# Six-axis arc-welding robot cell

**Who and why**
- Shops that weld axle beams want one operator to load a beam while a robot welds another.
- An integrator will build 100 cells a year. It is a mid-priced machine.

**The work (given)**
- Tube 44 mm across with a 4 mm wall, 1,271 mm long on one bench and 1,531 mm on the other. Up to 9 kg with its fittings.
- Spring seats, brackets and lugs reach up to 125 mm from the tube's axis. The farthest lug starts 53 mm from the driven end.
- One end has a 10.6 mm notch, flared to 26.6 mm at its mouth.

**Targets**
- Payload: 6 kg at the tool face.
- The torch reaches every fitting on both beams from above, its nozzle leaning no more than 15° from vertical.
- The arm makes a quarter turn between benches within 1 s.
- Each beam turns through a full turn while it is welded, with its axis 700 to 900 mm above the floor.
- Standing equipment fits 4 × 4 m and weighs no more than 1,200 kg.
- Welding at 220 A, 60% duty. A second power source stands by.
- No weld current through bearings or earth wires.
- No beam is driven or welded unless it is clamped.
- If one of the three main axes overruns at full speed, the arm's links and drives survive.

**Fits with**
- Torch mount: 55 mm bore, six M4 on a 66 mm circle, 4 mm pin.
- Customers' own stands: arm foot on four M16, 300 mm square.
- Wire: 15 kg reels of the 270 mm size, 52 mm bore, 100 mm wide.
- Arm supply: 220 V, 4,640 W. The benches have their own feed.
- Shop air: 5 to 6 bar.

**Environment**
- Indoors, with spatter and grinding dust.

**Not included**
- Control cabinet, fence and arc screens.

## Design

**Where the benches and the arm stand**

1. *Benches in an L, arm in its corner.* From motor to air cylinder the benches measure 2.51 and 2.77 m. End to end they need 5.28 m, which breaks the 4 m limit. Facing each other across the arm they would fit, but every change of bench is then a half turn. The L needs about a quarter turn. With the power sources behind the far bench, the equipment covers 3.57 × 3.37 m.

2. *A 460 mm pedestal.* The farthest lug is 1,548 mm from the J1 axis, on a beam whose top is 802 mm high. With the nozzle leaning 15°, the wrist centre stands 241 mm nearer the arm than the wire tip and 401 mm above it. That is 1,548 − 170 − 241 = 1,137 mm out from the shoulder and 255 mm above it, or 1,165 mm away. The arm gives 650 + √(625.5² + 200²) = 1,307 mm. Bolted to the floor, it would need √(1,137² + 715²) = 1,343 mm and fall short.

**Getting the torch cable past the wrist**

3. *Through the arm.* A cable slung outside would sweep past the brackets. It therefore runs through a hollow J4 and the forearm's fork into a swivel in the wrist, which lets J6 turn ±360°.

4. *The price is the J6 drive.* A motor behind the flange would block the cable. The J5 and J6 motors lie across the forearm instead. J6 is driven by two belts, a mitre pair on the J5 axis, and spur gears to a hollow reducer. Its motor must also turn whenever J5 moves.

5. *Feeder on the elbow, reel on the turret.* This keeps the torch cable to 940 mm and the 15 kg reel off J2 and J3.

**What each axis must hold**

Link masses are estimates: lower arm 20 kg, elbow 16, forearm 14, wrist 4, feeder 15.

6. *J1:* no gravity load. About 90 kg m² at full stretch and 1,225 N m peak give 13.6 rad/s², so 163°/s is reached in 0.21 s. A quarter turn takes 90/163 + 0.21 = 0.76 s.

7. *J2:* 9.81 × (20×0.33 + 31×0.65 + 14×0.98 + 4×1.31 + 6×1.43) = 533 N m, against 600 rated. A 1.5 kW motor through 121:1 gives 149°/s.

8. *J3:* about 120 N m with the forearm pitched 45° down, against 160 rated. Its motor is 750 W, through 81:1.

9. *J4 to J6:* 200 W each. At J5, 60 N × 0.123 m plus about 2 N m for the wrist is 9.4 N m, against 25 rated. With the load's centre 100 mm ahead of the tool face, J5 needs 15.4 N m and J2 539. J4 takes as much as J5, plus a few N m for the forearm's own offset, against 45. A load 50 mm off the J6 axis asks 3 N m of its 10.

10. *Reducers.* J1 to J3 use cycloidal units, whose bearings also carry the links. J4 to J6 use strain-wave units, flat enough for forearm and wrist.

11. *Structure.* The lower arm's waist is about 118 × 102 mm with 8 mm walls. With a section modulus taken as 70,000 mm³ to allow for its facets, J2's peak of 1,500 N m gives 21 MPa. In a crash J2's cup folds at about 30 kN, which gives 30,000 × 117 / 70,000 = 50 MPa. Sand-cast A356-T6 yields at about 165 MPa and bears about 60 in fatigue; the parts list must still name T6. Elbow, forearm and wrist are A356 too. The turret is ductile iron and the base cast iron, low down where mass costs little speed.

**Stopping a runaway axis**

12. *Steel that folds.* The stops of J1 to J3 lie about 1° past the controller's limits. Rubber alone would need a long travel, and a rigid stop passes the blow to the reducer.
   - J2 meets its block through an S235 cup, 16 mm across with a 2 mm wall: 88 mm² × 235 MPa = 20.7 kN. Peak torque and gravity give (1,500 + 533)/0.117 = 17.4 kN, so only a crash folds it. It takes about 300 J in 10 mm, but the links at full speed bring 0.5 × 48 kg m² × 2.60² = 162 J, and a drive still pushing, with gravity, adds 17.4 kN × 10 mm = 174 J. The cup must therefore be longer.
   - J3 has smaller cups of the same kind, which yield at 13.8 kN.
   - The J1 stop has a 20 × 25 mm neck that bends.

**Holding and turning a beam**

13. *Servo headstock, air tailstock.* A 63 mm cylinder at 0.5 MPa pushes with 1,560 N. Driver and cup hold the tube 35 and 22 mm deep, so loading needs 57 mm of opening. The quill gives 65 mm.

14. *Self-centring.* The tube is laid on V rests 4.5 mm low. The 30° lead-ins of driver and cup lift it, and it then turns 3 mm clear of the V flanks. A screw in the driver finds the flared notch.

15. *Weld current.* Phenolic discs and glass-epoxy bushes insulate driver and cup, and rest heads and locator trays are phenolic. A sprung brush on each driver is the intended way back, through 70 mm² cable: 220/70 = 3.1 A/mm². The locator's steel post leads to the rail and the bench's earth, and its bare face would stand 1 mm from the spring seat's rim. A phenolic fence 12 mm thick is therefore let into that face, with its screw heads 3 mm deep.

16. *Clamped or nothing runs.* Spindle and arc start only while a pressure switch and a switch on the quill's cylinder are made. The controller also stops both as soon as either switch opens, because the hand valve can free a beam that is already turning. The pressure switch sits in the cylinder's rear cap, on the clamping side: ahead of the hand valve, it could stay made with the thrust gone.

17. *Locators.* A sprung magnetic plunger holds a loose bracket for tacking. It yields up to 5 mm, so the driver stays the tube's only rigid end stop. The locator then draws back 100 mm, clear of the turning brackets: its post then stands 161 mm from the tube's axis and its plunger about 129, and they reach 125.

**Cables that twist**

18. The welding leads run up the J1 axis between clamps 878 mm apart: 165°/0.878 m = 188° a metre. The motor loom crosses J1 loose, over about 430 mm.

**Making 100 sets a year**

- *Arm links, base, turret, tailstock bodies, main covers:* sand cast. Patterns pay at this volume and die-casting tools don't. This asks for draft, cored hollows and a few millimetres of stock on machined faces.
- *J5 seats:* both ends of the axis are finished in one set-up, on forearm and wrist alike.
- *Benches and pedestal:* S235 tube and plate, sawn or cut, then welded. Seats for headstock and tailstock are faced after welding. The pedestal top is 32 mm thick, so M16 holes drilled 26 mm deep stay blind over the frame.
- *Shafts, spindles, quills:* turned C45, with ground journals.
- *Gears made in-house:* hobbed 42CrMo4, with hardened teeth.
- *Spool guard:* vacuum-formed ABS.
- *Bought:* servos with brakes and absolute encoders, reducers, bearings, belts, mitre gears, cylinders, torch, swivel, feeder, cleaner, power sources.

**Assembly and service**

1. Weld, machine and paint the frames.
2. Bolt the J1 reducer into the turret, join turret and base, set them on the pedestal and add the J1 motor.
3. Fit the J2 reducer, its motor and the lower arm, then the elbow with its J3 drive.
4. Build the wrist, slide it into the fork, and add the J5 reducer from the right and the pivot from the left. Fit belts, sleeve and J4 reducer, and bolt the forearm to the elbow. Then add the J4 motor, its belt and the cable guide.
5. Mount torch and feeder, lay the cables, close the covers and fit the reel.
6. Line up headstocks and tailstocks on a test bar, then dowel them.

Pinned gauges set each axis to zero. The encoders' back-up cell is changed from outside.

**Check against the brief**

| Target | Verdict |
|---|---|
| 6 kg payload | Met on static torque at all six axes, with estimated masses; J2 is tightest at 539 of 600 N m with the load's centre 100 mm ahead of the tool face |
| Reach, 15° lean | Met on arm length: 1,165 of 1,307 mm at the farthest lug; clearance to the fixtures, and reach within the welding leads' zone for J2 and J3, are to be tested |
| Quarter turn in 1 s | To be tested with the power cap on; 0.76 s calculated without it |
| Full turn, 700–900 mm high | Met: ±360°, 780 mm |
| 4 × 4 m | Met: 3.57 × 3.37 m |
| 1,200 kg | To be weighed; about 1,000 kg estimated |
| 220 A, 60% duty | To be tested for heating; torch, swivel and power source are rated 350 A, and a second source stands by |
| Stray weld current | To be tested: the fence keeps the locator post's steel 1 + 12 = 13 mm from the spring seat's rim; the insulation is to be measured throughout |
| Driven or welded only while clamped | To be tested: freeing a beam vents the air that the pressure switch feels, and spindle and arc stop when either clamp switch opens; start and stop are to be tested with the cabinet |
| Overrun | Missed at J2 if its drive still pushes: 336 J against 300. Its cup must be lengthened, and the energy at J1's neck and J3's cups worked out; then to be tested by drop and crash tests |
| Torch, foot and reel interfaces | Met: 55 mm spigot, six M4 on 66 mm, 4 mm pin; four 18 mm holes, 300 mm square; 51.5 mm hub, 100 mm reel seat, 282 mm inside the guard |
| 220 V, 4,640 W | To be tested: arm motors total 4,350 W, and the 290 W left is under 7% of that, less than servos and drives lose. The controller therefore caps their summed output at 3,300 W, which may slow moves of several axes, and also J1 or J2 alone: at peak torque and full speed they would give 1,225 × 2.84 = 3,480 W and 1,500 × 2.60 = 3,900 W. If a quarter of the draw is lost, that takes 3,300/0.75 = 4,400 W, and the brakes add about 70; the draw is to be tested |
| Air at 5 to 6 bar | Met at the quill: 1,560 N at 5 bar, where lifting a 9 kg beam up the lead-ins takes at most about 9 × 9.81 × tan 41° = 77 N with friction; the cleaner's least pressure is to be asked of its maker |
| Spatter and dust | To be tested; covers are sealed, but cable bundles leave gaps in grommets, so no IP number is claimed; soft inserts that still let the leads at J1 twist must close them |
| Mid price | Not costed; the parts list must be priced before release |

**Weak spots**

- At the ends of J2's travel the welding leads bend to about 26 mm radius, where 52 is advised. They are a wearing part. A cracked lead can arc against the arm, so a controller zone must keep J2 and J3 to the pairs of angles at which the leads hold 52 mm; these have to be measured, and may cost some reach. The model doesn't have this zone yet: until it does, the 52 mm is missed, and that holds up its release.
- Crush cups and the J1 stop are renewed after a crash.
- J4 to J6 have no hard stops and rely on the controller. An overrun of J4 or J5 could tear the cables that cross them, so this stays open until those two get safety-rated limits or stops.
- The 1.5 kW spindle motors are far larger than these beams need. Through 40:1 their 6 N m gives 240 N m, and the coupling is rated 160: the drive must cap the torque, or a smaller motor be chosen.

design.py (build123d, millimetres) builds the pieces and their assembly, and ends with product, the parts list, where each made piece names the folder of its shop programs. Its other words: bodies: what moves as one, the first standing still; joins: how the copies of a body hold; joints: a tree, each at 0 in the pose drawn; stops: copies that meet at the end of a range; couples: gears, screws, belts and cables; springs: their two ends; cables: drawn only; order: each copy with the way it comes from, and how far; show: about six seconds of the product at work; stands: false if it is held, hung or bolted down; mounted: what a wall, door or bench holds; yearly: how many are made in a year; spec: the ratings, loads, sizes and flows of such a product; drives: what moves each axis; tools: tool points with their payload; harnesses: wires and cables with their ends, holds and runs, cut to length. Part 1 of 6:

FILE: design.py
"""Six-axis arc-welding cell: a 6 kg hollow-wrist arm on a pedestal, two turning benches, power sources and a torch cleaner."""

import math
from collections import defaultdict, namedtuple
from contextlib import contextmanager
from functools import partial

from build123d import *


# Each link has x forward, y to the robot's left and z up. Points across an axis are (y, z), (x, z) or (x, y).
# An outline is a list of circles (u, v, radius), anticlockwise, joined by tangents; a negative radius is a hollow.


def ring(across, count, first=0, at=(0, 0)):
    """A bolt circle."""
    turns = [math.radians(first + 360 * k / count) for k in range(count)]
    return [(at[0] + across / 2 * math.cos(t), at[1] + across / 2 * math.sin(t)) for t in turns]


def grid(us, vs, at=(0, 0)):
    return [(at[0] + u, at[1] + v) for u in us for v in vs]


def both(size):
    return (-size, size)


def shifted(points, at):
    return [(at[0] + p[0], at[1] + p[1], *p[2:]) for p in points]


def oblong(u0, u1, v0, v1, r=0):
    return [(u0 + r, v0 + r, r), (u1 - r, v0 + r, r), (u1 - r, v1 - r, r), (u0 + r, v1 - r, r)]


def swung(points, angle, at=(0, 0)):
    """Turned about the origin, then shifted."""
    c, s = math.cos(math.radians(angle)), math.sin(math.radians(angle))
    return shifted([(p[0] * c - p[1] * s, p[0] * s + p[1] * c, *p[2:]) for p in points], at)


def square(side, r=0, at=(0, 0)):
    return shifted(oblong(*both(side / 2), *both(side / 2), r), at)


# ---- Standards and fits
PITCH = {3: 0.5, 4: 0.7, 5: 0.8, 6: 1, 8: 1.25, 10: 1.5, 12: 1.75, 16: 2, 20: 2.5}
CORE = {3: 2.5, 4: 3.3, 5: 4.2, 6: 5, 8: 6.8, 10: 8.5, 12: 10.2, 16: 14, 20: 17.5}
CLEAR = {3: 3.4, 4: 4.5, 5: 5.5, 6: 6.6, 8: 9, 10: 11, 12: 13.5, 16: 18}
HEAD = {3: 5.5, 4: 7, 5: 8.5, 6: 10, 8: 13, 10: 16, 12: 18, 16: 24}
SOCKET = {3: 2.5, 4: 3, 5: 4, 6: 5, 8: 6, 10: 8, 12: 10, 16: 14}
WASHERS = {4: (4.3, 9, 0.8), 5: (5.3, 10, 1), 6: (6.4, 12, 1.6), 8: (8.4, 16, 1.6), 10: (10.5, 20, 2), 16: (17, 30, 3)}
LOCK_WASHERS = {4: (4.3, 8, 0.5), 6: (6.4, 11, 0.7)}
STOCK = 3  # machining stock on castings
EDGE_BREAK = 0.3  # chamfer that the programs put on cut edges which a hand meets; it is not drawn
SLIP = 0.04  # off the shaft of a pilot
TIGHT = 0.01  # off the seat (M7) and on the journal (m5) of a pressed bearing
JOURNAL_608, END_FLOAT = 8.004, 0.05  # k5; the outer rings slide in H7 seats, whose shoulders leave each pair this float
BONDED = 0.02  # play for retaining compound
CORD, CORD_SEAT = 2, 1.5  # O-rings between faces are squeezed 25%
GASKET_T, GASKET_GAP = 1, 0.8  # gaskets are squeezed 20%
FOAM_T, FOAM_GAP = 4, 2.8  # foam seals are squeezed 30%
THINNING = 0.04  # off each gear's teeth, for backlash
ZERO_PIN = 5  # mastering holes

# ---- Axes, and their angles as the cell stands
ROBOT_AT, PEDESTAL_H = (1064, 1380), 460
J2_OUT, J2_UP, ARM_L, ELBOW_UP, FOREARM_L, FLANGE_X = 170, 488, 650, 200, 625.5, 123
J2_AT, J3_AT, J4_AT, J5_AT = (J2_OUT, J2_UP), (0, ARM_L), (0, ELBOW_UP), (FOREARM_L, 0)
POSE = {"J1": -45.8, "J2": -2, "J3": 19.5, "J4": -2, "J5": 40.5, "J6": 0}
TRAVEL = {"J1": (-165, 165), "J2": (-70, 100), "J3": (-80, 80), "J4": (-150, 150), "J5": (-110, 110), "J6": (-360, 360)}

# ---- Servo motors and reducers, to catalogue sizes
Servo = namedtuple("Servo", "frame flange pilot spigot circle bolt shaft reach key stator brake encoder")
SERVO_130 = Servo(130, 12, 110, 5, 145, 8, 22, 39, 6, 125, 40, 35)
SERVO_80 = Servo(80, 8, 70, 3, 90, 6, 19, 35, 6, 88, 34, 28)
SERVO_60 = Servo(60, 7.5, 50, 3, 70, 4, 11, 30, 0, 60, 30, 22)
SERVO_SPINDLE = SERVO_130._replace(stator=108, encoder=50)
Reducer = namedtuple("Reducer", "flange thick body back nose out face circle bolts bolt out_circle out_bolts out_bolt bore")
RV_J1 = Reducer(222, 22, 182, 19, 33, 150, 40, 204, 8, 10, 118, 9, 10, 66)
RV_J2 = Reducer(183, 22, 151, 19, 44, 130, 50, 167, 12, 8, 100, 9, 10, 38)
RV_J3 = Reducer(133, 20, 113, 17, 38, 94, 45, 123, 12, 5, 72, 6, 8, 34)
WAVE_J4 = Reducer(142, 16, 122, 4, 40, 110, 62, 132, 12, 5, 96, 8, 5, 57)
WAVE_J5 = Reducer(90, 12, 74, 0, 19, 64, 23, 82, 8, 3, 53, 12, 3, 21)
WAVE_J6 = Reducer(100, 10, 82, 0, 26, 70, 32, 91, 8, 4, 62, 6, 3, 45.1)
J4_CAM, J5_CAM, J6_CAM, J5_SHAFT, J6_SHAFT = 80, 45, 60, 11, 45
SEAL_W, SEAL_H, INPUT_GEAR_L, OUTPUT_RING = 6, 4, 30, 46

# ---- Base
BASE_SQUARE, BASE_FOOT, BASE_H, BASE_WALL = 340, 20, 200, 8
BASE_TOP_R, BASE_LOW_R = 142, 160
BASE_BOLTS, BASE_JACKS, BASE_DOWELS = grid(both(150), both(150)), grid(both(130), both(150)), [(155, 112), (155, -112)]
DECK_UNDER, DECK_TOP, DECK_RING = 148, 167, 76
BOX_X, BOX_HALF, BOX_WALL, BOX_MOUTH = -262, 115, 8, oblong(-92, 92, 18, 180, 10)
PLATE, PLATE_T, PLATE_SCREWS = oblong(-110, 110, 6, 190, 6), 5, grid(both(102), (16, 98, 180))
Housing = namedtuple("Housing", "at screws")  # heavy-duty sockets: place, and the distance of their screws
POWER_SOCKET, SIGNAL_SOCKET = Housing((0, 38), 130), Housing((0, 104), 83)  # sizes 24B and 10B, so that their plugs can't be swapped
BOARD_AT, BOARD_SIZE, BOARD_HOLES, BOARD_T, BOARD_LIFT = (16, 150), (124, 48), grid(both(57), both(19)), 1.6, 10
ENCODER_HEADERS, CABINET_HEADER, CELL_HEADER = grid((-26, 2, 30), (16, -1)), (3, -17), (-55, 0)
CABINET_NETS = ("VIN", "GND", *(f"SD{axis}{pole}" for axis in range(1, 7) for pole in "+-"), "VIN", "GND", "SHIELD", "SHIELD")
BATTERY_AT, BATTERY_L, EARTH_AT = (-72, 150), 52, (-78, 78)
BASE_EARTH, TERMINAL_T = (-240, 90), 1.5
TUBE_D, TUBE_BORE, TUBE_TOP, TUBE_SEAL, TUBE_SCREWS = 50, 44, 267, (62, 7), ring(72, 3)
J1_STOP_X, J1_STOP_H, J1_STOP_SCREWS, J1_PAD_T = (-182, -152), 25, grid([-233], both(38)), 10
J1_NECK_W, J1_FOOT_X, J1_FOOT_HALF = 20, (-248, -218), 53  # the stop's neck, and the foot that is screwed down
J1_STOP_ANGLE = TRAVEL["J1"][1] + 1
DOG_SIDE, DOG_L, DOG_SUNK, DOG_SCREWS, DOG_THREAD = 22, 42, 5, grid(both(11), [0]), 20.5  # stop dog of J3
DOG_CUP_D, DOG_CUP_L, DOG_CUP_WALL, DOG_CUP_AT = 14, 16, 1.5, (-13, 14.5)  # its crush cups: along the dog from its middle, and above its foot

# ---- Turret
TURRET_UNDER, RIM_Z, RIM_TOP, FLOOR_TOP, MOTOR_PAD = 203, 237, 253, 261, 265
SKIRT_R, RIM_R, LUG_HALF, LUG_X, RIM_SCREW = 148, 156, 10, 168, (0, 246)
GEAR_MODULE, PINION_TEETH, CENTRE_TEETH, GEAR_Z, GEAR_W = 2, 22, 74, 228, 14
J1_MOTOR = (-GEAR_MODULE * (PINION_TEETH + CENTRE_TEETH) / 2, 0)
GEAR_ROOF, J1_GREASE, J2_GREASE = 246, grid([4], both(62)), (J2_OUT, J2_UP + 72)
BARREL_R, BARREL_Y, CAP_Y, CAP_H, NECK_BACK = 107, -100, 113, 84, 30
J2_SEAT, J2_MOTOR_Y, BARREL_FOOT = -62, -22, 376
CHEEK = [(*J2_AT, BARREL_R), (57, 520, 34), (49, 291, 26), (62, 291, 26), (170, 285, -72)]
NECK = [(256, -143, 143, -143, 143, 2), (285, -134, 134, -134, 134, 2), (320, -130, 136, -129, 131, 2.1), (355, -124, 156, -116, 126, 2.4),
        (390, -116, 190, -100, 116, 2.8), (425, -108, 222, -92, 104, 3)]
CAP_SCREWS, CAP_NICHES = [*ring(188, 5, -54, J2_AT)[:3], (38.5, 520), (55, 280.5)], (-54, 18, 90, 180, 270)
HOOD, HOOD_TOP, HOOD_SCREWS = oblong(-182, 120, -96, 122, 40), 552, [(-20, -108), (-120, -108), (-10, 133), (-130, 133)]
HOOD_FRONT, HOOD_SLOT, HOOD_NOTCH = NECK_BACK - FOAM_GAP, oblong(2, 60, 22, 48, 12.5), oblong(6, 60, 312.5, 332.5, 9.5)
HOOD_SEAT, HOOD_SEAT_D, HOOD_SEAT_OUT = FLOOR_TOP + 4, 40, 13  # screw seats on its lugs, cut by a disc that stands this far outside each screw
STAY_X, STAY_SCREWS = -62, grid((-76, -48), [142])
STOP_LEAD, J2_DOG_ANGLE = 22, 234  # the dog stands this many degrees short of a block when they meet
STOP_ANGLES = (J2_DOG_ANGLE - TRAVEL["J2"][0] + 1 + STOP_LEAD - 360, J2_DOG_ANGLE - TRAVEL["J2"][1] - 1 - STOP_LEAD)
STOP_SEAT, STOP_W, STOP_H, STOP_NOSE, STOP_L, STOP_GRIP, STOP_SCREWS = 108, 25, 20, -119.5, 65, 12, grid((-88, -66), [0])
STOP_BOSS_R, STOP_BOSS_W, STOP_BOSS_END = 117, 50, -44
CRUSH_D, CRUSH_L, CRUSH_WALL, CRUSH_R, CRUSH_Y = 16, 18, 2, 117, -111.5
J2_DOG_R, J2_DOG_W, J2_DOG_T, J2_DOG_FOOT, J2_DOG_GRIP, J2_DOG_SCREWS = 85, 80, 25, 13, 5, both(29)
TRUNK_CLAMP, CONDUIT_CLAMP, NECK_CLAMP = (-29, 460), (-110, 300), (12.5, 498)
CLAMP_BORES, GLAND_BORE = {"Trunk clamp": 18, "Loom clamp": 21, "Conduit clamp": 22.5, "Wrist clamp": 10.5}, 17.4
POST_SIDE, BASE_POST, BASE_POST_L = 16, (-116, -20.5), 110  # hangs from the deck and carries the loom's clamp

# ---- Lower arm: height, outer and inner side, half width, corner facet
ARM_ROWS = [(0, -222, -112, 102, 26), (60, -228, -120, 99, 25), (120, -232, -124, 87, 22), (240, -233, -126, 67, 18), (370, -226, -124, 59, 18),
            (490, -213, -111, 63, 18), (575, -198, -95, 73, 19), (650, -182, -82, 76, 20)]
ARM_WALL, ARM_PARTING = 8, -153
Hub = namedtuple("Hub", "at r inner outer floor room opening cover")
SHOULDER_HUB = Hub((0, 0), 106, -102, -224, -132, 190, 140, 168)
ELBOW_HUB = Hub(J3_AT, 80, -78, -182, -101, 140, 98, 124)
ARM_PAD_X, ARM_CLAMPS = -74, [(-166, 250), (-166, 410)]
J3_DOG_ANGLE, J3_DOG_R, J3_LUG_R, J3_LUG_W = 116, 105, 104, 32
J3_DOG = ring(2 * J3_DOG_R, 1, J3_DOG_ANGLE)[0]

# ---- Elbow
ELBOW_R, ELBOW_BACK, ELBOW_FRONT, ELBOW_SIDE = 80, -80, 62, -76
J3_SEAT, J4_SEAT, J4_WALL, BELT_FLOOR, LOBE_FRONT = -38, -2, -16, -42, -32
J4_MOTOR, J3_GREASE = (114.5, ELBOW_UP), (0, -50)
BELT_CASE = [(*J4_AT, 70), (146, 152, 14), (146, 248, 14)]
BELT_COVER_SCREWS = [*ring(136, 4, 90, J4_AT)[:3], *grid([148], (152, 248))]
BELT_COVER, BELT_COVER_T = [(*J4_AT, ELBOW_R - 2), *BELT_CASE[1:]], 3
GUIDE_X = ELBOW_BACK - GASKET_GAP - BELT_COVER_T
GUIDE_D, GUIDE_WALL, GUIDE_END, GUIDE_FLANGE, GUIDE_T, GUIDE_SCREWS = 40, 1.2, 88, 76, 6, ring(64, 3, 90)  # cable guide, about the J4 axis
TORCH_WAY, TORCH_HOLE, TORCH_ENTRY = (0, -8.5), 25, -122
LOOM_WAY, LOOM_HOLE, LOOM_BEND, GLAND_Y = (0, 10.8), 16, 28, 40  # the four cables fill a third of their tube
GLAND_AT, GLAND_NUT, GLAND_NUT_Y = (GUIDE_X - 3 - LOOM_BEND, LOOM_WAY[1]), (24, 4), GLAND_Y - 3.5
J4_PLATE, J4_PLATE_SCREWS, MOTOR_PLATE_T = oblong(-31, 31, -50, 50, 5), grid(both(18), both(42)), 5
J4_TEETH, J4_BELT_X, HOLLOW_SHAFT, HOLLOW_BORE, HOLLOW_HUB, HOLLOW_FLAT = (22, 47), -52, 56, 48, 68, 27.5
BRACKET_SCREWS, BRACKET_T, BRACKET_TOP = grid((-60, -18), (50, 74)), 6, 118
FEEDER_X, FEEDER_L, FEEDER_SCREWS, WELD_CLAMP = -160, 180, grid((-185, -300), (-45, 10)), (-245, 28)
FEEDER_PORTS = {"weld": (-22, 196), "gas": (-50, 170), "control": (-50, 206)}
FEEDER_SIDE = [(FEEDER_X - FEEDER_L + 12, BRACKET_TOP + 20, 12), (FEEDER_X - 12, BRACKET_TOP + 20, 12), (FEEDER_X - 30, 262, 30), (FEEDER_X - FEEDER_L + 26, 272, 26)]
LID_SCREWS = grid((FEEDER_X - 20, FEEDER_X - FEEDER_L + 20), [BRACKET_TOP + 28])
ELBOW_CLAMPS = [(-135, -55), (-135, 25)]

# ---- Forearm
ROOT_X = J4_SEAT + WAVE_J4.face
NOSE_R, FORK_IN, FORK_OUT, FORK_X, FORK_HOLE, SEAT_Y = 57, 73, 102, 448, 38, 80
ARCH = (360, -560, 666)
TOP_PAD_X, TOP_PAD_HALF, TOP_PAD_Z = (340, 402), 27, 113
FOREARM_SIDE = [(*J5_AT, NOSE_R), ARCH, (238, 60, 35), (236, -26, 33), (430, -630, -598)]
COVER = [(*J5_AT, NOSE_R - 3), (*ARCH[:2], ARCH[2] - 3), (244, 69, 24), (246, 28, 24), (400, 20, 44), (470, -430, -402)]
COVER_H, COVER_RIM, COVER_PANEL, PANEL_SUNK = 21, 6.5, [(540, 32, 14), (350, 48, 26)], 1.2
COVER_SCREWS = [(230, 48), (350, 94), (500, 79), (520, -22), (350, -6)]
J5_MOTOR, J6_MOTOR, IDLER_AT, WRIST_CLAMP = (402, 52), (291.5, 50), (390.5, 50), (300, 10)
WRIST_PLATE, WRIST_PLATE_SCREWS = oblong(-50, 50, -31, 31, 8), grid(both(42), both(24))
SEAT_SCREWS, SEAT_FLANGE, SEAT_NOSE, SEAT_TOP, PIVOT_D = ring(44, 2, 50) + ring(44, 2, 110), 60, 64, 91, 29.99  # the screws stand clear of pulleys and belts
SEAT_PILOT = 33
SLEEVE_SEAT, SLEEVE_D, SLEEVE_BORE, SLEEVE_SCREWS = 72, 46, 42, ring(60, 3, 90)
J5_TEETH, J6_TEETH, PULLEY_W, BELT_W = (24, 32), 24, 10, 9
J5_BELT_Y, J6_BELT_Y = -102, (98, 110)

# ---- Wrist
RING_R, RING_BACK, RING_FRONT, WRIST_HALF, WRIST_WEB = 63, 58, 92, 71, -60
SPUR_TEETH, SPUR_X, SPUR_W, GEAR_FLOOR = (27, 75), 65, 6, 64  # module 1
PINION_Y = sum(SPUR_TEETH) / 2
MITRE_TEETH, MITRE_BACK, MITRE_SHIM, MITRE_SCREW = 20, 20, 0.5, 16  # module 1; the shims are picked to set the mesh
MITRE_TURN = POSE["J5"] + 180 / MITRE_TEETH
CARTRIDGE_D, CARTRIDGE_SEAT, CARTRIDGE_END, CARTRIDGE_SCREW = 26, 60, 62, 41
SEAT_BEARING = PINION_Y + MITRE_BACK + MITRE_SHIM
COLLAR_D, COLLAR_L, PINION_SPACER_L = 11.5, SEAT_TOP - SEAT_BEARING - 14, CARTRIDGE_END - MITRE_BACK - MITRE_SHIM - 14  # between the inner rings of each 608 pair
J5_FACE = WAVE_J5.face - WAVE_J5.thick - SEAT_Y
PLUG_D, MITRE_CAP, MITRE_CAP_Y = 30, (32, 4), 35.5  # centring plug, and the cap over the boring bar's way to it
MITRE_GREASE, MITRE_BOSS = (0, 56), 38
WRIST_TURN, KEY_HOLE = 15, 5
WRIST_BOLTS = ring(WAVE_J5.out_circle, WAVE_J5.out_bolts, WRIST_TURN)[1:-1]  # the two holes behind the pinion stay free
CHEEK_KEY_HOLES = ring(WAVE_J5.out_circle, WAVE_J5.out_bolts, WRIST_TURN - POSE["J5"], J5_AT)[1:-1]
PEAR = [(0, 0, RING_R), (PINION_Y, 0, 19)]
J6_SEAT, GEAR_SEAL, GEAR_SEAL_X, J6_GREASE = 77, (52, 4), 59.5, (70, 0)
WRIST_COVER_T, WRIST_COVER_SCREWS = 12, ring(113, 6, 30)
FLANGE_D, FLANGE_BORE, TOOL_SCREWS, TOOL_DOWEL, RING_GEAR_SCREWS = 75, 40, ring(66, 6, 15), ring(66, 1, 45), ring(54, 6, 30)
SWIVEL_SCREWS, SWIVEL_END, ROTOR_D, ROTOR_COLLAR = ring(62, 2, 90), 136, 24, (126, 30, 133)
SENSOR_ROOM, SENSOR_FLOOR, SENSOR_SOCKET, SENSOR_LEAD_X = 52, 156, (0, -19), 146
POWER_PIN, PIN_END, PIN_FLAT, PIN_SCREW, PIN_SEAL_X = 16, 182, 7, (167, 0), 176.5
TORCH_BODY_X, NECK_X, NECK_BEND_X, NECK_R, NECK_ANGLE, NOZZLE_L = 205, 280, 315, 150, 22, 88

# ---- Spool
STAY_T, STAY_W, STAY_FOOT, STAY_Y, STAY_LEAN, STAY_L, SPOOL_UP = 10, 60, 126, 178, 6, 498, 274
SPOOL_D, SPOOL_W, SPOOL_BORE, SPOOL_SEAT, SPOOL_PIN = 262, 100, 52, 16, (0, 44.5)
GUARD, GUARD_H, GUARD_T = [(0, 0, SPOOL_D / 2 + 20), (168, -18, 22), (168, 18, 22)], 118, 2.75

# ---- Pedestal and cleaner stand
PEDESTAL_SQUARE, PEDESTAL_TUBE, SOLE_T = 400, 50, 12
PEDESTAL_TOP_T = 32  # thick enough for blind threads over the frame's corners
HATCH = namedtuple("Hatch", "opening cover")(200, 228)  # under the base, for its loom
HANGER_Z = 80  # where the welding leads are clamped, on the J1 axis
CLEANER_AT, CLEANER_Z = (480, 1020), 610
CLEANER_SCREWS, STAND_ANCHORS = grid(both(70), both(70)), grid(both(110), both(110))

# ---- Benches: x from the headstock end, y from the spindle line
Bench = namedtuple("Bench", "name length width tail")
NEAR, FAR = Bench("near", 2000, 440, 0), Bench("far", 2360, 400, 260)
BENCH_H, TOP_T, TUBE, TUBE_WALL, LEG_Z, LOW_RAIL_Z, SPINDLE_Z = 480, 12, 60, 3, 150, 215, 780
LEG_PLATE_T, BENCH_EARTH = 20, (110, 100)
BED_X, BED_END, BED_HALF, BED_T = 296, 1680, 138, 5
BED_TOP = BENCH_H + BED_T
BED_SCREWS = [363 + 108 * k for k in range(8)]
PAD_T, FOOT_T, FOOT_SIZE, FOOT_BOLTS, FOOT_DOWELS = 5, 12, (250, 316), grid(both(105), both(140)), grid([-55], both(140))
FOOT_JACKS = grid([0], both(140))
FOOT_TOP = BENCH_H + PAD_T + FOOT_T
HEAD_X, TAIL_X = 148, 1820
UPRIGHT_X, UPRIGHT_T, UPRIGHT_HALF, UPRIGHT_TOP, UPRIGHT_HOLE, GUSSET_Y, GUSSET_T = 220, 20, 126, 845, 44, 108, 12
HOUSING_X, HOUSING_END, HOUSING_D, HOUSING_SCREWS, PRELOAD_GAP = 30, UPRIGHT_X + 1, 108, ring(90, 4, 45), 2
GEARBOX_X, GEARBOX_L, ADAPTER_L, GEARBOX_SIDE, GEARBOX_SCREWS = -2, 86, 62, 120, ring(130, 4, 45)
SPINDLE_BEARINGS, DRIVER_X, WORK_X, WORK_END, WORK_D = (140, 209), 252, 335, 1606, 44
COUPLING_X, COUPLING_L, COUPLING_D, HUB_L, DRIVER_D, DOG_IN = 34, 90, 65, 35, 82, 18
WORK_SOCKET, WORK_LEAD, LEAD_L, REST_DROP = WORK_D + 0.5, 7, 12, 4.5  # the 30 degree lead-ins lift the tube off its rests
NOTCH_W, NOTCH_FLARE = 10.6, 8
JOINT_D, JOINT_BORE, JOINT_SCREWS, JOINT_GRIP, INSULATOR_T, BUSH_COLLAR = 72, 33, ring(54, 6, 30), 10, 3, 2  # insulated joints of driver and cup
DRIVER_JOINT, CUP_JOINT = 297, 1645
BARREL_X, BARREL_END, BARREL_SIDE, QUILL_D, QUILL_X, QUILL_L, QUILL_STROKE = 1762, 1972, 86, 50, 1670, 190, 75
QUILL_SPARE, VALVE_TOP, HAND_VALVE_SCREWS = 10, 45, grid(both(17), [0])  # stroke left with the tube clamped
BODY_X, BODY_Z, BODY_FOOT, BODY_BOLTS = 1867, 597, 24, grid(both(62), both(74))
RISER_Z, CAP_BOLTS, TIE_BOLTS = 548, grid(both(30), both(30)), grid(both(28.25), both(28.25))
CYLINDER_X, CYLINDER_L, GUIDE_SCREW_X = 1992, 161, 1815
GUIDE_SEAT, GUIDE_BOSS_D = -BARREL_SIDE / 2 - 1, 22  # faced boss under the guide screw's head
FLOAT_L, SWITCH_AT = 50, 52.5  # floating joint; the reed switch lies over the piston with the tube seated
OILER_X, OILER_Z = 1830, SPINDLE_Z + BARREL_SIDE / 2 - 1.5
TAIL_SPACER_D, TAIL_SPACER_L = 39.8, 8
TAIL_STACK = 2 * 12 + TAIL_SPACER_L  # two 6203 and their spacers
RESTS, REST_FOOT_T, REST_BOLTS, REST_SCREWS = (790, 1130), 8, grid([26], both(42)), grid(both(22), [690])
SETTING_STAND_AT = (728, 0)
SLIDE_X, RAIL_X, POST_X, POST_Y, SLIDE_Z, LOCATOR_STROKE = 1228, 1385, 1425, 76, 523, 100
SLIDE_SCREWS, GUIDE_PLATE_SCREWS, DUCT_SCREWS = grid([SLIDE_X], (-120, 120)), grid((1310, 1432), (-110, 20)), grid([1520], both(100))
CARRIAGE_SCREWS, BLOCK_SCREWS, NEST_Z = grid([SLIDE_X], both(18), (0, POST_Y)), grid(both(16), both(18), (RAIL_X, POST_Y)), 635
LOCATOR_SIDE, LOCATOR_TOP, SLIDE_HALF = 30, 810, 30
FENCE_T, FENCE_H, FENCE_GRIP, FENCE_SCREWS = 12, 130, 4, grid([0], (20, 90))  # insulating face of the locator's post
END_STOP = (1435, POST_Y + SLIDE_HALF + LOCATOR_STROKE + LOCATOR_SIDE / 2)
NEST_SCREWS, VALVE_AT = grid([0], (-18, -52)), (1560, 40)
RAIL_SCREWS, VALVE_SCREWS, BRUSH_SCREWS = grid([RAIL_X], range(-150, 151, 60)), grid(both(40), [0], VALVE_AT), grid([82], both(24))
FITTINGS = (490, 1410)
BRACKET_W, BRACKET_DROP = 72, 124
PLUNGER_AT, PLUNGER_D, PLUNGER_HEAD, PLUNGER_STEM, PLUNGER_TRAVEL, MAGNET = (22, 62), 38, 10, 10, 5, (20, 6)
Spring = namedtuple("Spring", "wire outer coils free fitted")
NEST_SPRING = Spring(1.25, 14, 4, 24, 15)  # 27 N at rest, 42 pushed home
TRAY_FLOOR, TRAY_WALL, TRAY_Y, TRAY_H = 14, 30, (6, 58), 78
TRAY_FACE = -BRACKET_W / 2 - PLUNGER_HEAD - PLUNGER_TRAVEL
TRAY_SCREWS = grid([POST_X - LOCATOR_SIDE / 2 - 6 - FITTINGS[1]], (22, 48))
FAR_BENCH_AT, PAD_D = (-68, 466), 110
MOUNT_H = 4.6  # cable tie mounts
WELDERS = [(-880, 2750), (-1235, 2750)]


# ======== Features. Each works in the BuildPart that is open; what a machine cuts is also noted in CUTS.
Cut = namedtuple("Cut", "kind side level where size depth more")
CUTS = []


def normal(side):
    return Vector(*(float(side[-1] == axis) for axis in "XYZ")) * (-1 if side[0] == "-" else 1)


def spot(side, level, at=(0, 0)):
    u, v = at[:2]
    return Vector({"X": (level, u, v), "Y": (u, level, v), "Z": (u, v, level)}[side[-1]])


def seat(side, level, at=(0, 0), turn=0):
    """A place whose z points out of that side."""
    return Plane(spot(side, level, at), (0, 1, 0) if side[-1] == "X" else (1, 0, 0), normal(side)).location * Rot(0, 0, turn)


def across(axis, level):
    return {"X": Plane.YZ.offset(level), "Y": Plane.XZ.offset(-level), "Z": Plane.XY.offset(level)}[axis[-1]]


def contour(circles, inset=0):
    """The face inside an outline."""
    circles = [(Vector(u, v), r - inset) for u, v, r in circles]
    if len(circles) == 1:
        return Face(Wire.make_circle(circles[0][1], Plane(circles[0][0])))
    pairs = list(zip(circles, circles[1:] + circles[:1]))
    outward = [math.atan2((b - a).Y, (b - a).X) - math.acos((r - s) / (b - a).length) for (a, r), (b, s) in pairs]
    edges = []
    for k, ((a, r), (b, s)) in enumerate(pairs):
        came, goes = outward[k - 1], outward[k]
        turn = (goes - came) % math.tau if r > 0 else -((came - goes) % math.tau)
        ways = [Vector(math.cos(t), math.sin(t)) for t in (came, came + turn / 2, goes)]
        if r:
            edges.append(Edge.make_three_point_arc(*(a + way * r for way in ways)))
        edges.append(Edge.make_line(a + ways[2] * r, b + ways[2] * s))
    return Face(Wire(edges))


def oval(axis, level, u0, u1, v0, v1, full, inset=0):
    """A smooth section: an ellipse if full is 2, nearly square at 6."""
    bulge = lambda t: math.copysign(abs(t) ** (2 / full), t)
    points = [Vector((u0 + u1) / 2 + ((u1 - u0) / 2 - inset) * bulge(c), (v0 + v1) / 2 + ((v1 - v0) / 2 - inset) * bulge(s)) for c, s in ring(2, 16, 191.25)]
    return across(axis, level) * Face(Wire([Edge.make_spline(points, periodic=True, parameters=list(range(17)))]))


def pad(axis, outline, a, b, mode=Mode.ADD, inset=0):
    extrude(across(axis, min(a, b)) * contour(outline, inset), abs(b - a), dir=normal(axis[-1]), mode=mode)


def taper(axis, outline, levels, mode=Mode.ADD):
    """An outline drawn through (level, inset) pairs: draft, chamfers and crowns."""
    loft([across(axis, level) * contour(outline, inset) for level, inset in levels], ruled=True, mode=mode)


def drafted(axis, outline, a, b, pull):
    """A pad whose two faces fall away from the mould's parting."""
    ends, third = normal(axis), normal(axis).cross(normal(pull)) * 300
    wedge = Wire.make_polygon([ends * level + normal(pull) * up - third for level, up in ((a, 0), (a + 2, -100), (b - 2, -100), (b, 0), (b - 2, 100), (a + 2, 100))])
    add(Solid.extrude(across(axis, a - 1) * contour(outline), ends * (b - a + 2)) & Solid.extrude(Face(wedge), third * 2))


def corners(*points):
    return [(*p, 0)[:3] for p in points]


def rod(axis, d, a, b, *points, mode=Mode.ADD):
    with Locations(*(seat(axis[-1], min(a, b), at) for at in points or [(0, 0)])):
        Cylinder(d / 2, abs(b - a), align=(Align.CENTER, Align.CENTER, Align.MIN), mode=mode)


def block(x0, x1, y0, y1, z0, z1, mode=Mode.ADD):
    with Locations((x0, y0, z0)):
        Box(x1 - x0, y1 - y0, z1 - z0, align=Align.MIN, mode=mode)


def spun(axis, profile, at=(0, 0), mode=Mode.ADD):
    """A profile of (diameter, level) revolved about an axis."""
    section = Face(Wire.make_polygon([spot(axis, level, (at[0] - d / 2, at[1])) for d, level in profile]))
    revolve(section, Axis(spot(axis, 0, at), normal(axis)), mode=mode)


def stepped(*steps):
    """level, diameter, level, diameter, level ... as a profile."""
    return [(steps[k], steps[k + end]) for k in range(1, len(steps), 2) for end in (-1, 1)]


def turned(outside, inside=(), edge=0.5):
    """A turned body about z, both profiles rising, with its outer corners chamfered."""
    whole = list(outside) + (list(inside)[::-1] or [(0, outside[-1][1]), (0, outside[0][1])])
    points = [Vector(d / 2, z) for d, z in whole]
    broken = []
    for before, here, after in zip(points[-1:] + points, points, points[1:] + points[:1]):
        came, goes = (here - before).normalized(), (after - here).normalized()
        size = min(edge, (here - before).length / 2.5, (after - here).length / 2.5)
        sharp = here.X and size > 0.15 and came.cross(goes).Z > 0.99
        broken.append([(2 * p.X, p.Y) for p in ([here - came * size, here + goes * size] if sharp else [here])])
    spun("Z", sum(broken, []))
    CUTS.append(Cut("turn", "+Z", 0, sum(broken[: len(outside)], []), 0, 0, {"inside": sum(broken[len(outside) :], [])[::-1] if inside else []}))


def sink(side, level, points, profile, frame=None):
    """Takes a profile of (diameter, depth) out at each point."""
    section = Face(Wire.make_polygon([(0, 0, -profile[0][1]), *((d / 2, 0, -depth) for d, depth in profile), (0, 0, -profile[-1][1])]))
    with Locations(*((frame or Location()) * seat(side, level, at, 7) for at in points)):
        add(Solid.revolve(section, 360, Axis.Z), mode=Mode.SUBTRACT)


def face(side, level, outline, stock=STOCK + 1):
    """An open machined face."""
    pad(side, outline, level, level + sum(normal(side)) * stock, Mode.SUBTRACT)
    CUTS.append(Cut("face", side, level, outline, 0, stock, {}))


def back_face(side, level, pairs, d, width=STOCK + 1):
    """Screw seats that look away from that side, cut by a disc that reaches behind their lugs. pairs: each screw, and the disc's centre beside it."""
    sink(side, level, [centre for _, centre in pairs], [(d, 0), (d, width)])
    CUTS.append(Cut("back_face", side, level, pairs, d, width, {}))


def pocket(side, floor, outline, depth, frame=None):
    cutter = Solid.extrude(across(side, floor) * contour(outline), normal(side) * depth)
    add((frame or Location()) * cutter, mode=Mode.SUBTRACT)
    CUTS.append(Cut("pocket", side, floor, outline, 0, depth, {"frame": frame}))


def bore(side, d, mouth, floor, *points, opened=0, lead=0, frame=None):
    """A round seat. opened: what is already free in its middle; lead: its lead-in chamfer."""
    points, depth = points or [(0, 0)], abs(floor - mouth)
    sink(side, mouth, points, [(d + 2 * lead, 0), (d, lead), (d, depth)][not lead :], frame)
    CUTS.append(Cut("bore", side, mouth, points, d, depth, {"opened": opened, "lead": lead, "frame": frame}))


def line_bore(side, d, mouth, floor, at=(0, 0)):
    """A seat that is roughed and chamfered from this side, and finished from the other, in one set-up with the seat that it lines up with."""
    bore(side, d, mouth, floor, at, lead=0.5)
    CUTS[-1].more["rough"] = True
    CUTS.append(Cut("finish", {"+": "-", "-": "+"}[side[0]] + side[1], floor, [at], d, abs(floor - mouth) + 1, {}))


def drill(side, level, points, d, depth, ream=False, frame=None):
    """A plain hole; a reamed one runs 2 deeper for the reamer's lead, and ends in the drill's point."""
    sink(side, level, points, [(d, 0), (d, depth + 2), (1, depth + 2 + 0.3 * (d - 1))] if ream else [(d, 0), (d, depth)], frame)
    CUTS.append(Cut("ream" if ream else "drill", side, level, points, d, depth, {"frame": frame}))


def zero_hole(side, level, at, depth=5):
    """Mastering: a gauge with two pins enters the holes on both links of a joint only when it stands at 0."""
    drill(side, level, [at], ZERO_PIN, depth, ream=True)
    CUTS[-1] = CUTS[-1]._replace(kind="zero")


def tap(side, level, points, m, depth, through=False, frame=None, fine=0):
    """A tapped hole; a blind one is drilled three pitches deeper."""
    pitch, core = (fine, m - fine) if fine else (PITCH[m], CORE[m])
    drilled = depth + (0 if through else 3 * pitch)
    sink(side, level, points, [(m, 0), (m, depth)] + ([] if through else [(core, depth), (core, drilled)]), frame)
    CUTS.append(Cut("tap", side, level, points, m, depth, {"drilled": drilled, "through": through, "frame": frame, "pitch": pitch, "core": core}))


def ring_seat(side, level, inside, at=(0, 0), spigot=False, opened=0):
    """A recess for an O-ring of that bore, wider if a spigot fills the ring; gives the level of its floor."""
    floor = level - CORD_SEAT * sum(normal(side))
    bore(side, inside + 2 * CORD + 1.5 * spigot, level, floor, at, opened=opened)
    return floor


def thread(m, a, b, pitch=None):
    """An outside thread along z, which is left plain."""
    CUTS.append(Cut("thread", "+Z", b, [(0, 0)], m, b - a, {"pitch": pitch or PITCH[m]}))


def plate(outline, t, holes=(), slots=(), windows=(), tabs=0):
    """A laser-cut or flame-cut plate on z = 0. holes: (d, points); slots: (width, length, points), lying along x; tabs: the rim kept round each hole."""
    with BuildSketch() as flat:
        add(contour(outline))
        for window in windows:
            add(contour(window), mode=Mode.SUBTRACT)
        for d, points in holes:
            with Locations(*points):
                if tabs:
                    Circle(d / 2 + tabs)
                Circle(d / 2, mode=Mode.SUBTRACT)
        for width, length, points in slots:
            with Locations(*points):
                SlotOverall(length, width, mode=Mode.SUBTRACT)
    extrude(flat.sketch, t, dir=(0, 0, 1))
    CUTS.append(Cut("laser", "+Z", 0, flat.sketch.face(), 0, t, {}))


def routed(outline, t):
    """A plate on z = 0 whose outline is milled."""
    pad("Z", outline, 0, t)
    CUTS.append(Cut("outline", "+Z", 0, outline, 0, t, {}))


def upstand(t, radius, angle):
    """Where the leg of a bent plate lies: x along the leg from the end of the bend, z = 0 its outer face."""
    return Pos(0, 0, t + radius) * Rot(0, -angle, 0) * Pos(0, 0, -t - radius)


def bend(width, t, radius, angle, leg, holes=()):
    """Turns a leg up from the edge x = 0 of a plate."""
    revolve(across("X", 0) * contour(oblong(*both(width / 2), 0, t)), Axis((0, 0, t + radius), (0, -1, 0)), angle)
    with BuildPart() as flap:
        plate(leg, t, holes)
    add(upstand(t, radius, angle) * flap.part)
    CUTS.append(Cut("bend", "+Z", 0, CUTS.pop().where, radius, angle, {"width": width}))


def sawn(side, length, wall=0, high=0):
    """Square tube or bar along z; a flat bar is side wide and high along y."""
    section = oblong(*both(side / 2), *both((high or side) / 2), 2 * wall)
    pad("Z", section, 0, length)
    if wall:
        pad("Z", section, 0, length, Mode.SUBTRACT, wall)
    CUTS.append(Cut("saw", "+Z", 0, None, side, length, {"wall": wall, "high": high or side}))


def gear_face(module, teeth):
    """Involute teeth of 20 degrees, one of them on +x."""
    pitch_r = module * teeth / 2
    base_r, root_r, tip_r = pitch_r * math.cos(math.radians(20)), pitch_r - 1.25 * module, pitch_r + module
    involute = lambda r: math.tan(a := math.acos(min(base_r / r, 1))) - a
    half = lambda r: (math.pi / 2 - THINNING / module) / teeth + involute(pitch_r) - involute(r)
    point = lambda k, r, hand: Vector(r, 0).rotate(Axis.Z, math.degrees(math.tau * k / teeth + hand * half(r)))
    low = max(base_r, root_r)
    edges = []
    for k in range(teeth):
        for hand in (-1, 1):
            edges.append(Edge.make_three_point_arc(*(point(k, r, hand) for r in (low, pitch_r, tip_r))))
            if low > root_r:
                edges.append(Edge.make_line(point(k, root_r, hand), point(k, low, hand)))
        edges += [Edge.make_line(point(k, tip_r, -1), point(k, tip_r, 1)), Edge.make_line(point(k, root_r, 1), point(k + 1, root_r, -1))]
    return Face(Wire(edges))


def hobbed(module, teeth, a, b):
    gaps = Face(Wire.make_circle(module * (teeth / 2 + 2)), [gear_face(module, teeth).outer_wire()])
    extrude(across("Z", a) * gaps, b - a, dir=(0, 0, 1), mode=Mode.SUBTRACT)
    CUTS.append(Cut("hob", "+Z", a, teeth, module, b - a, {}))


def keyway(width, to, a, b):
    block(0, to, -width / 2, width / 2, a, b, Mode.SUBTRACT)
    CUTS.append(Cut("broach", "+Z", a, to, width, b - a, {}))


def case_bolts(unit, at=(0, 0)):
    return ring(unit.circle, unit.bolts, 180 / unit.bolts, at)


def output_bolts(unit, at=(0, 0)):
    return ring(unit.out_circle, unit.out_bolts, 0, at)


def motor_bolts(motor, at=(0, 0)):
    return ring(motor.circle, 4, 45, at)


def socket_screws(housing, at=(0, 0)):
    return grid(both(housing.screws / 2), both(16), at)


def dog_pocket():
    """Its walls take the blow on a stop dog."""
    return oblong(*both(DOG_L / 2 + 5), *both(DOG_SIDE / 2 + 0.03), 4.5)


def radial(at, angle):
    """A frame on a joint whose x points outward at that angle above level."""
    return Pos(at[0], 0, at[1]) * Rot(0, -angle, 0)


# ======== The arm's castings: skin (as cast, with stock), room (the core with its prints), then the machining
def base_skin():
    with BuildPart() as skin:
        taper("Z", square(BASE_SQUARE, 18), [(-STOCK, 0), (BASE_FOOT - 3, 0.6), (BASE_FOOT, 3)])
        spun("Z", [(0, 10), (334, 10), (332, 24), (324, 30), (2 * BASE_LOW_R, 42), (298, 110), (2 * BASE_TOP_R + 3, 170), (2 * BASE_TOP_R, BASE_H + STOCK), (0, BASE_H + STOCK)])
        taper("Z", oblong(BOX_X - 5.6, -70, *both(BOX_HALF), 14), [(-STOCK, 0), (BASE_H - 6, 3.6), (BASE_H - 3, 7)])  # connector box
        taper("Z", oblong(-182, -134, -34, 34, 10), [(BASE_H - 10, 0), (BASE_H + 2, 1)])  # pads for the J1 stop's head and foot
        taper("Z", oblong(*J1_FOOT_X, *both(J1_FOOT_HALF), 6), [(BASE_H - 5, -3), (BASE_H + 2, -2)])
        taper("Z", [(*BASE_EARTH, 11)], [(BASE_H - 5, 0), (BASE_H + 2, 1)])  # earth boss, faced and left bare
        spun("Z", [(0, DECK_TOP), (252, DECK_TOP), (262, DECK_TOP + 5), (265, BASE_H + 5), (0, BASE_H + 5)], mode=Mode.SUBTRACT)
    return skin.part


def base_room():
    with BuildPart() as room:
        spun("Z", [(0, -45), (304, -45), (308, -STOCK), (2 * (BASE_LOW_R - BASE_WALL), 42), (282, 110), (276, DECK_UNDER - 8), (258, DECK_UNDER + 2),
                   (156, DECK_UNDER + 2), (146, DECK_UNDER - 2), (0, DECK_UNDER - 2)])
        pad("Y", [(BOX_X + 14, 14, 6), (-100, 14, 6), (-100, 142, 6), (-130, 156, -8), (-146, 168, 8), (-180, 182, -6), (-194, 183, 6), (BOX_X + 14, 183, 6)], *both(BOX_HALF - BOX_WALL - 4))
        rod("X", 16, BOX_X, BOX_X + 19, *PLATE_SCREWS, mode=Mode.SUBTRACT)
        for x, y in J1_STOP_SCREWS:  # bosses for the stop's screws
            pad("Z", [(x, y, 14), (BOX_X, y, 14)], BASE_H - 20, BASE_H, Mode.SUBTRACT)
        pad("X", BOX_MOUTH, BOX_X - 20, BOX_X + 20)
        taper("Z", oblong(BOX_X - 55, BOX_X - 6, -100, 100, 8), [(-STOCK, 0), (186, 4)])
    return room.part


def make_base():
    with BuildPart() as base:
        add(base_skin())
        add(base_room(), mode=Mode.SUBTRACT)
        face("-Z", 0, oblong(BOX_X - 10, 172, -172, 172))
        drill("-Z", 0, BASE_BOLTS, CLEAR[16], BASE_FOOT + 3)
        tap("-Z", 0, BASE_JACKS, 10, BASE_FOOT + 3, through=True)
        drill("-Z", 0, BASE_DOWELS, 10, BASE_FOOT + 3, ream=True)
        bore("-Z", 142, DECK_UNDER - 3, DECK_UNDER)
        ring_seat("-Z", DECK_UNDER, TUBE_D + 2, spigot=True, opened=TUBE_D)
        tap("-Z", DECK_UNDER, TUBE_SCREWS, 5, 8.5)
        face("+Z", BASE_H, oblong(BOX_X + BOX_WALL, 146, -146, 146))
        bore("+Z", RV_J1.out, DECK_TOP, TURRET_UNDER - RV_J1.face, lead=0.5)
        bore("+Z", TUBE_D + 2, ring_seat("+Z", TURRET_UNDER - RV_J1.face, DECK_RING), DECK_UNDER - STOCK, lead=0.5)
        drill("+Z", TURRET_UNDER - RV_J1.face, output_bolts(RV_J1), CLEAR[10], 16)
        drill("+Z", DECK_TOP, [BASE_POST], CLEAR[6], DECK_TOP - DECK_UNDER)
        tap("+Z", BASE_H, J1_STOP_SCREWS, 12, 22, through=True)
        tap("+Z", BASE_H, [BASE_EARTH], 6, BOX_WALL + 4, through=True)
        face("-X", BOX_X, oblong(*both(BOX_HALF + 1), -1, BASE_H), 8)
        tap("-X", BOX_X, PLATE_SCREWS, 5, 10)
        zero_hole("-Y", -BASE_TOP_R - 1, (0, BASE_H - 14))
    return base.part


def turret_skin():
    with BuildPart() as skin:
        loft([oval("Z", *row) for row in NECK])
        taper("Y", CHEEK, [(BARREL_Y - STOCK, 2), (0, 0), (CAP_Y + STOCK, 6)])
        taper("Y", oblong(NECK_BACK - 6, 58, 510, HOOD_TOP + 1.5, 3), [(-96, 1.8), (0, 0), (108, 2)])  # land for the hood's seal
        block(-160, NECK_BACK, -160, 160, 240, 600, Mode.SUBTRACT)
        pad("X", corners((CAP_Y + STOCK, 268), (160, 258), (160, 600), (CAP_Y + STOCK, 600)), 0, 300, Mode.SUBTRACT)  # flat for the cap
        spun("Z", [(0, TURRET_UNDER - STOCK), *stepped(TURRET_UNDER - STOCK, 2 * SKIRT_R, RIM_Z, 2 * RIM_R, RIM_TOP), (2 * RIM_R - 6, RIM_TOP + 3), (290, FLOOR_TOP), (0, FLOOR_TOP)])
        pad("Z", [(-146, -76, 40), (-40, -100, 20), (-36, 152, 10), (-92, 152, 10), (-146, 100, 40), (-188, 0, 0)], FLOOR_TOP - 16, FLOOR_TOP)  # motor deck
        pad("Z", square(132, 12, J1_MOTOR), FLOOR_TOP - 1, MOTOR_PAD + STOCK)
        rod("Z", 76, FLOOR_TOP - 1, FLOOR_TOP + 3)  # boss for the tube's seal
        pad("Z", oblong(STAY_X - 30, STAY_X + 30, STAY_FOOT - 1, 158, 6), FLOOR_TOP - 1, MOTOR_PAD + STOCK)
        taper("Y", oblong(140, LUG_X, TURRET_UNDER + 1, RIM_Z + 1, 4), [(-LUG_HALF, 0.3), (0, 0), (LUG_HALF, 0.3)])  # J1 stop lug
        boss = corners((97, -STOP_BOSS_W / 2 - 6), (STOP_BOSS_R - 3, 3 - STOP_BOSS_W / 2, 3), (STOP_BOSS_R - 3, STOP_BOSS_W / 2 - 3, 3), (97, STOP_BOSS_W / 2 + 6))
        for angle in STOP_ANGLES:
            taper("Y", swung(boss, angle, J2_AT), [(BARREL_Y - STOCK, 0), (STOP_BOSS_END, -1.2)])
    return skin.part

def turret_room():
    with BuildPart() as room:
        loft([oval("Z", *row, 8) for row in NECK])
        pad("Y", oblong(NECK_BACK + 8, 300, FLOOR_TOP, 430), -150, CAP_Y - 12, Mode.INTERSECT)
        pad("X", corners((-150, 300), (BARREL_Y + 8, BARREL_FOOT - 4), (BARREL_Y + 8, 430), (-150, 430)), 0, 300, Mode.SUBTRACT)  # wall behind the barrel's face
        rod("Y", 2 * BARREL_R - 8, -150, J2_MOTOR_Y + 3, J2_AT, mode=Mode.SUBTRACT)
        taper("Y", [(*J2_AT, BARREL_R), (64, 520, 34), (64, 410, 34)], [(J2_MOTOR_Y + 2, 11), (0, 7.5), (CAP_Y - 16, 12)])
        pad("Y", oblong(NECK_BACK + 8, 62, 420, 540, 8), BARREL_Y + 10, 0)
        pad("Y", [(*J2_AT, 88), (68, 500, 22), (68, 410, 22)], CAP_Y - 30, CAP_Y + 50)
        pad("X", [(26, 316, 16), (80, 316, 16), (80, 496, 16), (56, 496, 16), (26, 464, 16)], -20, 90)  # cable window
        spun("Y", [(0, -150), *stepped(-150, 180, J2_SEAT - STOCK, 143, J2_SEAT + 17, 102, 0), (0, 0)], J2_AT)
        spun("Z", [(238, 180), (280, 180), (280, 238), (270, 243), (238, 243)])
        block(-150, -95, -52, 52, 170, 250, Mode.SUBTRACT)
        rod("Z", 280, 160, 181)
        spun("Z", [(0, 160), *stepped(160, 174, 220, 156, GEAR_ROOF - STOCK), (0, GEAR_ROOF - STOCK)])
    return room.part


def make_turret():
    with BuildPart() as turret:
        add(turret_skin())
        add(turret_room(), mode=Mode.SUBTRACT)
        face("-Z", TURRET_UNDER, square(2 * SKIRT_R + 2))
        bore("-Z", RV_J1.body, TURRET_UNDER, TURRET_UNDER + RV_J1.back + 1, opened=170, lead=1)
        bore("-Z", 164, TURRET_UNDER + RV_J1.back + 1, GEAR_ROOF)
        bore("-Z", 85 + BONDED, GEAR_ROOF, GEAR_ROOF + 10, lead=0.5)  # the centre gear slides in with its bearing on
        bore("-Z", 78, GEAR_ROOF + 10, GEAR_ROOF + 10.5)  # clears the inner ring
        bore("-Z", TUBE_SEAL[0], GEAR_ROOF + 10.5, MOTOR_PAD + 1, lead=0.5)
        tap("-Z", TURRET_UNDER, case_bolts(RV_J1), 10, 21)
        face("+Z", MOTOR_PAD, oblong(-170, -29, -70, 160))
        bore("+Z", SERVO_130.pilot, ring_seat("+Z", MOTOR_PAD, SERVO_130.pilot, J1_MOTOR, True), MOTOR_PAD - 6, J1_MOTOR, lead=0.5)
        bore("+Z", 54, MOTOR_PAD - 6, GEAR_Z - 12, J1_MOTOR)
        tap("+Z", MOTOR_PAD, motor_bolts(SERVO_130, J1_MOTOR), 8, 11)  # they stop short of the grease
        tap("+Z", MOTOR_PAD, STAY_SCREWS, 8, 14)
        tap("+Z", FLOOR_TOP, HOOD_SCREWS, 5, 10)
        tap("+Z", FLOOR_TOP, J1_GREASE, 8, FLOOR_TOP - GEAR_ROOF, through=True)  # grease in and out
        face("-Y", BARREL_Y, oblong(NECK_BACK - 1, 280, BARREL_FOOT, 600), 8)
        bore("-Y", 2 * (STOP_SEAT + STOP_H + 5), BARREL_Y - STOCK - 1, BARREL_Y, J2_AT, opened=2 * BARREL_R)  # way for the stop dog
        bore("-Y", RV_J2.flange + 5, BARREL_Y, J2_SEAT, J2_AT, opened=138)
        bore("-Y", RV_J2.body, J2_SEAT, J2_SEAT + RV_J2.back + 1, J2_AT, opened=98, lead=1)
        tap("-Y", J2_SEAT, case_bolts(RV_J2, J2_AT), 8, 16)
        pocket("+Y", CAP_Y, oblong(NECK_BACK - 12, 290, 266, 606, 11), STOCK + 10)
        bore("+Y", 172, J2_MOTOR_Y + 3, J2_MOTOR_Y, J2_AT, opened=98)
        bore("+Y", SERVO_130.pilot, ring_seat("+Y", J2_MOTOR_Y, SERVO_130.pilot, J2_AT, True, 98), J2_MOTOR_Y - 6, J2_AT, opened=98, lead=0.5)
        tap("+Y", J2_MOTOR_Y, motor_bolts(SERVO_130, J2_AT), 8, 11)
        tap("+Y", J2_MOTOR_Y, [J2_GREASE], 8, J2_MOTOR_Y - J2_SEAT - RV_J2.back, through=True)  # grease out
        tap("+Y", CAP_Y, CAP_SCREWS, 5, 10)
        tap("-X", NECK_BACK, [TRUNK_CLAMP, CONDUIT_CLAMP, NECK_CLAMP], 6, 10, through=True)
        tap("+X", RIM_R, [RIM_SCREW], 6, 13)
        zero_hole("-Y", -SKIRT_R, (0, TURRET_UNDER + 14), 8)
        zero_hole("+X", J2_OUT + BARREL_R - 1.5, (BARREL_Y + 14, J2_UP))
        for angle in STOP_ANGLES:
            pocket("+X", STOP_SEAT, oblong(BARREL_Y - 14, STOP_NOSE + STOP_L + 6.5, *both(STOP_W / 2 + 0.03), 6.5), STOP_BOSS_R - STOP_SEAT + 2, radial(J2_AT, angle))  # its walls take the blow
            tap("+X", STOP_SEAT, STOP_SCREWS, 10, 15, through=True, frame=radial(J2_AT, angle))
    return turret.part


def arm_section(z, outer, inner, half, facet, wall=0):
    """Eight facets with rounded creases; front and back are ridged along the parting."""
    outer, inner, half, facet = outer + wall, inner - wall, half - wall, facet - 0.6 * wall
    front = [(half - facet - 4, outer + 10, 10), (half - 11.5, outer + facet + 2, 10), (half, (outer + inner) / 2 if wall else ARM_PARTING, 0), (half - 11.5, inner - facet - 2, 10), (half - facet - 4, inner - 10, 10)]
    return across("Z", z) * contour([*front, *((-x, y, r) for x, y, r in front[::-1])])


def lower_arm_skin():
    with BuildPart() as skin:
        loft([arm_section(*row) for row in ARM_ROWS])
        for hub in (SHOULDER_HUB, ELBOW_HUB):
            out, d = hub.outer - STOCK, 2 * hub.r
            spun("Y", [(0, out), (hub.cover + 8, out), (d - 10, out + 14), (d - 1, out + 28), (d + 0.6, ARM_PARTING), (d - 2.2, hub.inner + STOCK), (0, hub.inner + STOCK)], hub.at)
        for y, z in ARM_CLAMPS:
            taper("Y", oblong(ARM_PAD_X - 2.5, -54, z - 12, z + 12, 3), [(y - 32, 0.9), (ARM_PARTING, 0), (ARM_PARTING + 2, 0.2)])
        clear = DOG_SIDE / 2 + DOG_CUP_L
        for end in TRAVEL["J3"]:  # lugs that the elbow's dog meets
            flanks = sorted(math.copysign(v, -end) for v in (clear, clear + J3_LUG_W))
            taper("Y", swung(oblong(45, J3_LUG_R, *flanks, 4), J3_DOG_ANGLE - end, J3_AT), [(ARM_PARTING - 2, 0.2), (ARM_PARTING, 0), (ELBOW_HUB.inner - 1, 1.5)])
    return skin.part


def lower_arm_room():
    with BuildPart() as room:
        rows = [(z, outer + (5 if z < 100 or z > 550 else 0), min(inner, -128 if z < 130 else -104), half, facet) for z, outer, inner, half, facet in ARM_ROWS[1:-1]]
        loft([arm_section(*row, ARM_WALL) for row in rows + [(610, -182, -100, 62, 19)]])
        for hub in (SHOULDER_HUB, ELBOW_HUB):
            spun("Y", [(0, hub.outer - 12), (hub.cover + 66, hub.outer - 12), (hub.cover + 6, hub.outer + ARM_WALL), (0, hub.outer + ARM_WALL)], hub.at, Mode.SUBTRACT)  # wall behind the cover's seat
            spun("Y", [(0, hub.outer - 45), (hub.opening, hub.outer - 45), (hub.opening, hub.outer + 12), (hub.room - 22, hub.outer + 12), (hub.room, hub.outer + 30),
                       (hub.room, hub.floor - 10), (hub.room - 16, hub.floor - 2), (0, hub.floor - 2)], hub.at)
        pad("Y", swung(oblong(70, 110, *both(J2_DOG_W / 2 + 10), 8), J2_DOG_ANGLE), SHOULDER_HUB.floor - 11, SHOULDER_HUB.floor, Mode.SUBTRACT)  # boss behind the stop dog
    return room.part


def hub_screws(hub, at=(0, 0)):
    return ring((hub.opening + hub.cover) / 2, 4, 45, at)


def make_lower_arm():
    with BuildPart() as arm:
        add(lower_arm_skin())
        add(lower_arm_room(), mode=Mode.SUBTRACT)
        for hub, unit, reducer_seat in ((SHOULDER_HUB, RV_J2, J2_SEAT), (ELBOW_HUB, RV_J3, J3_SEAT)):
            floor = reducer_seat - unit.face
            face("+Y", hub.inner, square(2 * hub.r + 2, at=hub.at))
            bore("+Y", unit.body + 5, hub.inner, floor + 4, hub.at)
            bore("+Y", unit.out, floor + 4, floor, hub.at, lead=0.5)
            ring_seat("+Y", floor, OUTPUT_RING, hub.at)
            drill("+Y", floor, output_bolts(unit, hub.at), CLEAR[unit.out_bolt], floor - hub.floor + 3)
            bore("-Y", hub.cover + 2, hub.outer - 22, hub.outer, hub.at, opened=hub.opening - 6)
            bore("-Y", unit.out_circle + 22, hub.floor - 3, hub.floor, hub.at)
            tap("-Y", hub.floor, [hub.at], 8, floor - hub.floor, through=True)  # grease in
            tap("-Y", hub.outer, hub_screws(hub, hub.at), 4, 6.5)
        for at in ARM_CLAMPS:
            face("-X", ARM_PAD_X, shifted(oblong(-33, 16, -13, 13), at))
        tap("-X", ARM_PAD_X, ARM_CLAMPS, 6, 10)
        dog, dog_y = radial((0, 0), J2_DOG_ANGLE), SHOULDER_HUB.inner - J2_DOG_T / 2
        pocket("+X", J2_DOG_R, shifted(oblong(*both(J2_DOG_T / 2 + 6.5), *both(J2_DOG_W / 2 + 0.03), 6.5), (dog_y, 0)), SHOULDER_HUB.r + 1 - J2_DOG_R, dog)  # its walls take the blow
        tap("+X", J2_DOG_R, grid([dog_y], J2_DOG_SCREWS), 10, 17.5, frame=dog)
        zero_hole("+X", SHOULDER_HUB.r - 0.5, (SHOULDER_HUB.inner - 12, 0))
        zero_hole("-X", 2.5 - ELBOW_HUB.r, (ELBOW_HUB.inner - 12, ARM_L + 20))
    return arm.part


def elbow_skin():
    back, front = ELBOW_BACK - 5.5, ELBOW_FRONT + 4
    with BuildPart() as skin:
        spun("X", [(0, back), (2 * ELBOW_R, back), (2 * ELBOW_R + 4, -10), (2 * ELBOW_R, front), (0, front)], J4_AT)
        pad("X", BELT_CASE, back, LOBE_FRONT + 4)
        pad("Z", corners((front - 0.4, 0), (front - 2, -85), (100, -85), (100, 170), (LOBE_FRONT + 2, 170), (LOBE_FRONT + 3.8, 85), (front - 2, 85)), 100, 300, Mode.SUBTRACT)  # draft
        taper("Y", [(0, 0, ELBOW_R), (38, 176, 22), (back + 21, 176, 22), (back + 21, 30, 22)], [(ELBOW_SIDE - STOCK, 2), (0, 0), (STOCK, 0.1)])
        loft([across("Y", y) * contour(oblong(ELBOW_BACK - 4 + y / 30, 56 - y / 8, low, 210, 14)) for y, low in ((0, 56), (16, 84), (36, 112), (62, 150))])  # web under the J4 barrel
        pad("Z", corners((-100, -85), (back + 2, -85), (back + 0.4, 0), (back + 3.6, 170), (-100, 170)), -90, 300, Mode.SUBTRACT)  # draft
    return skin.part
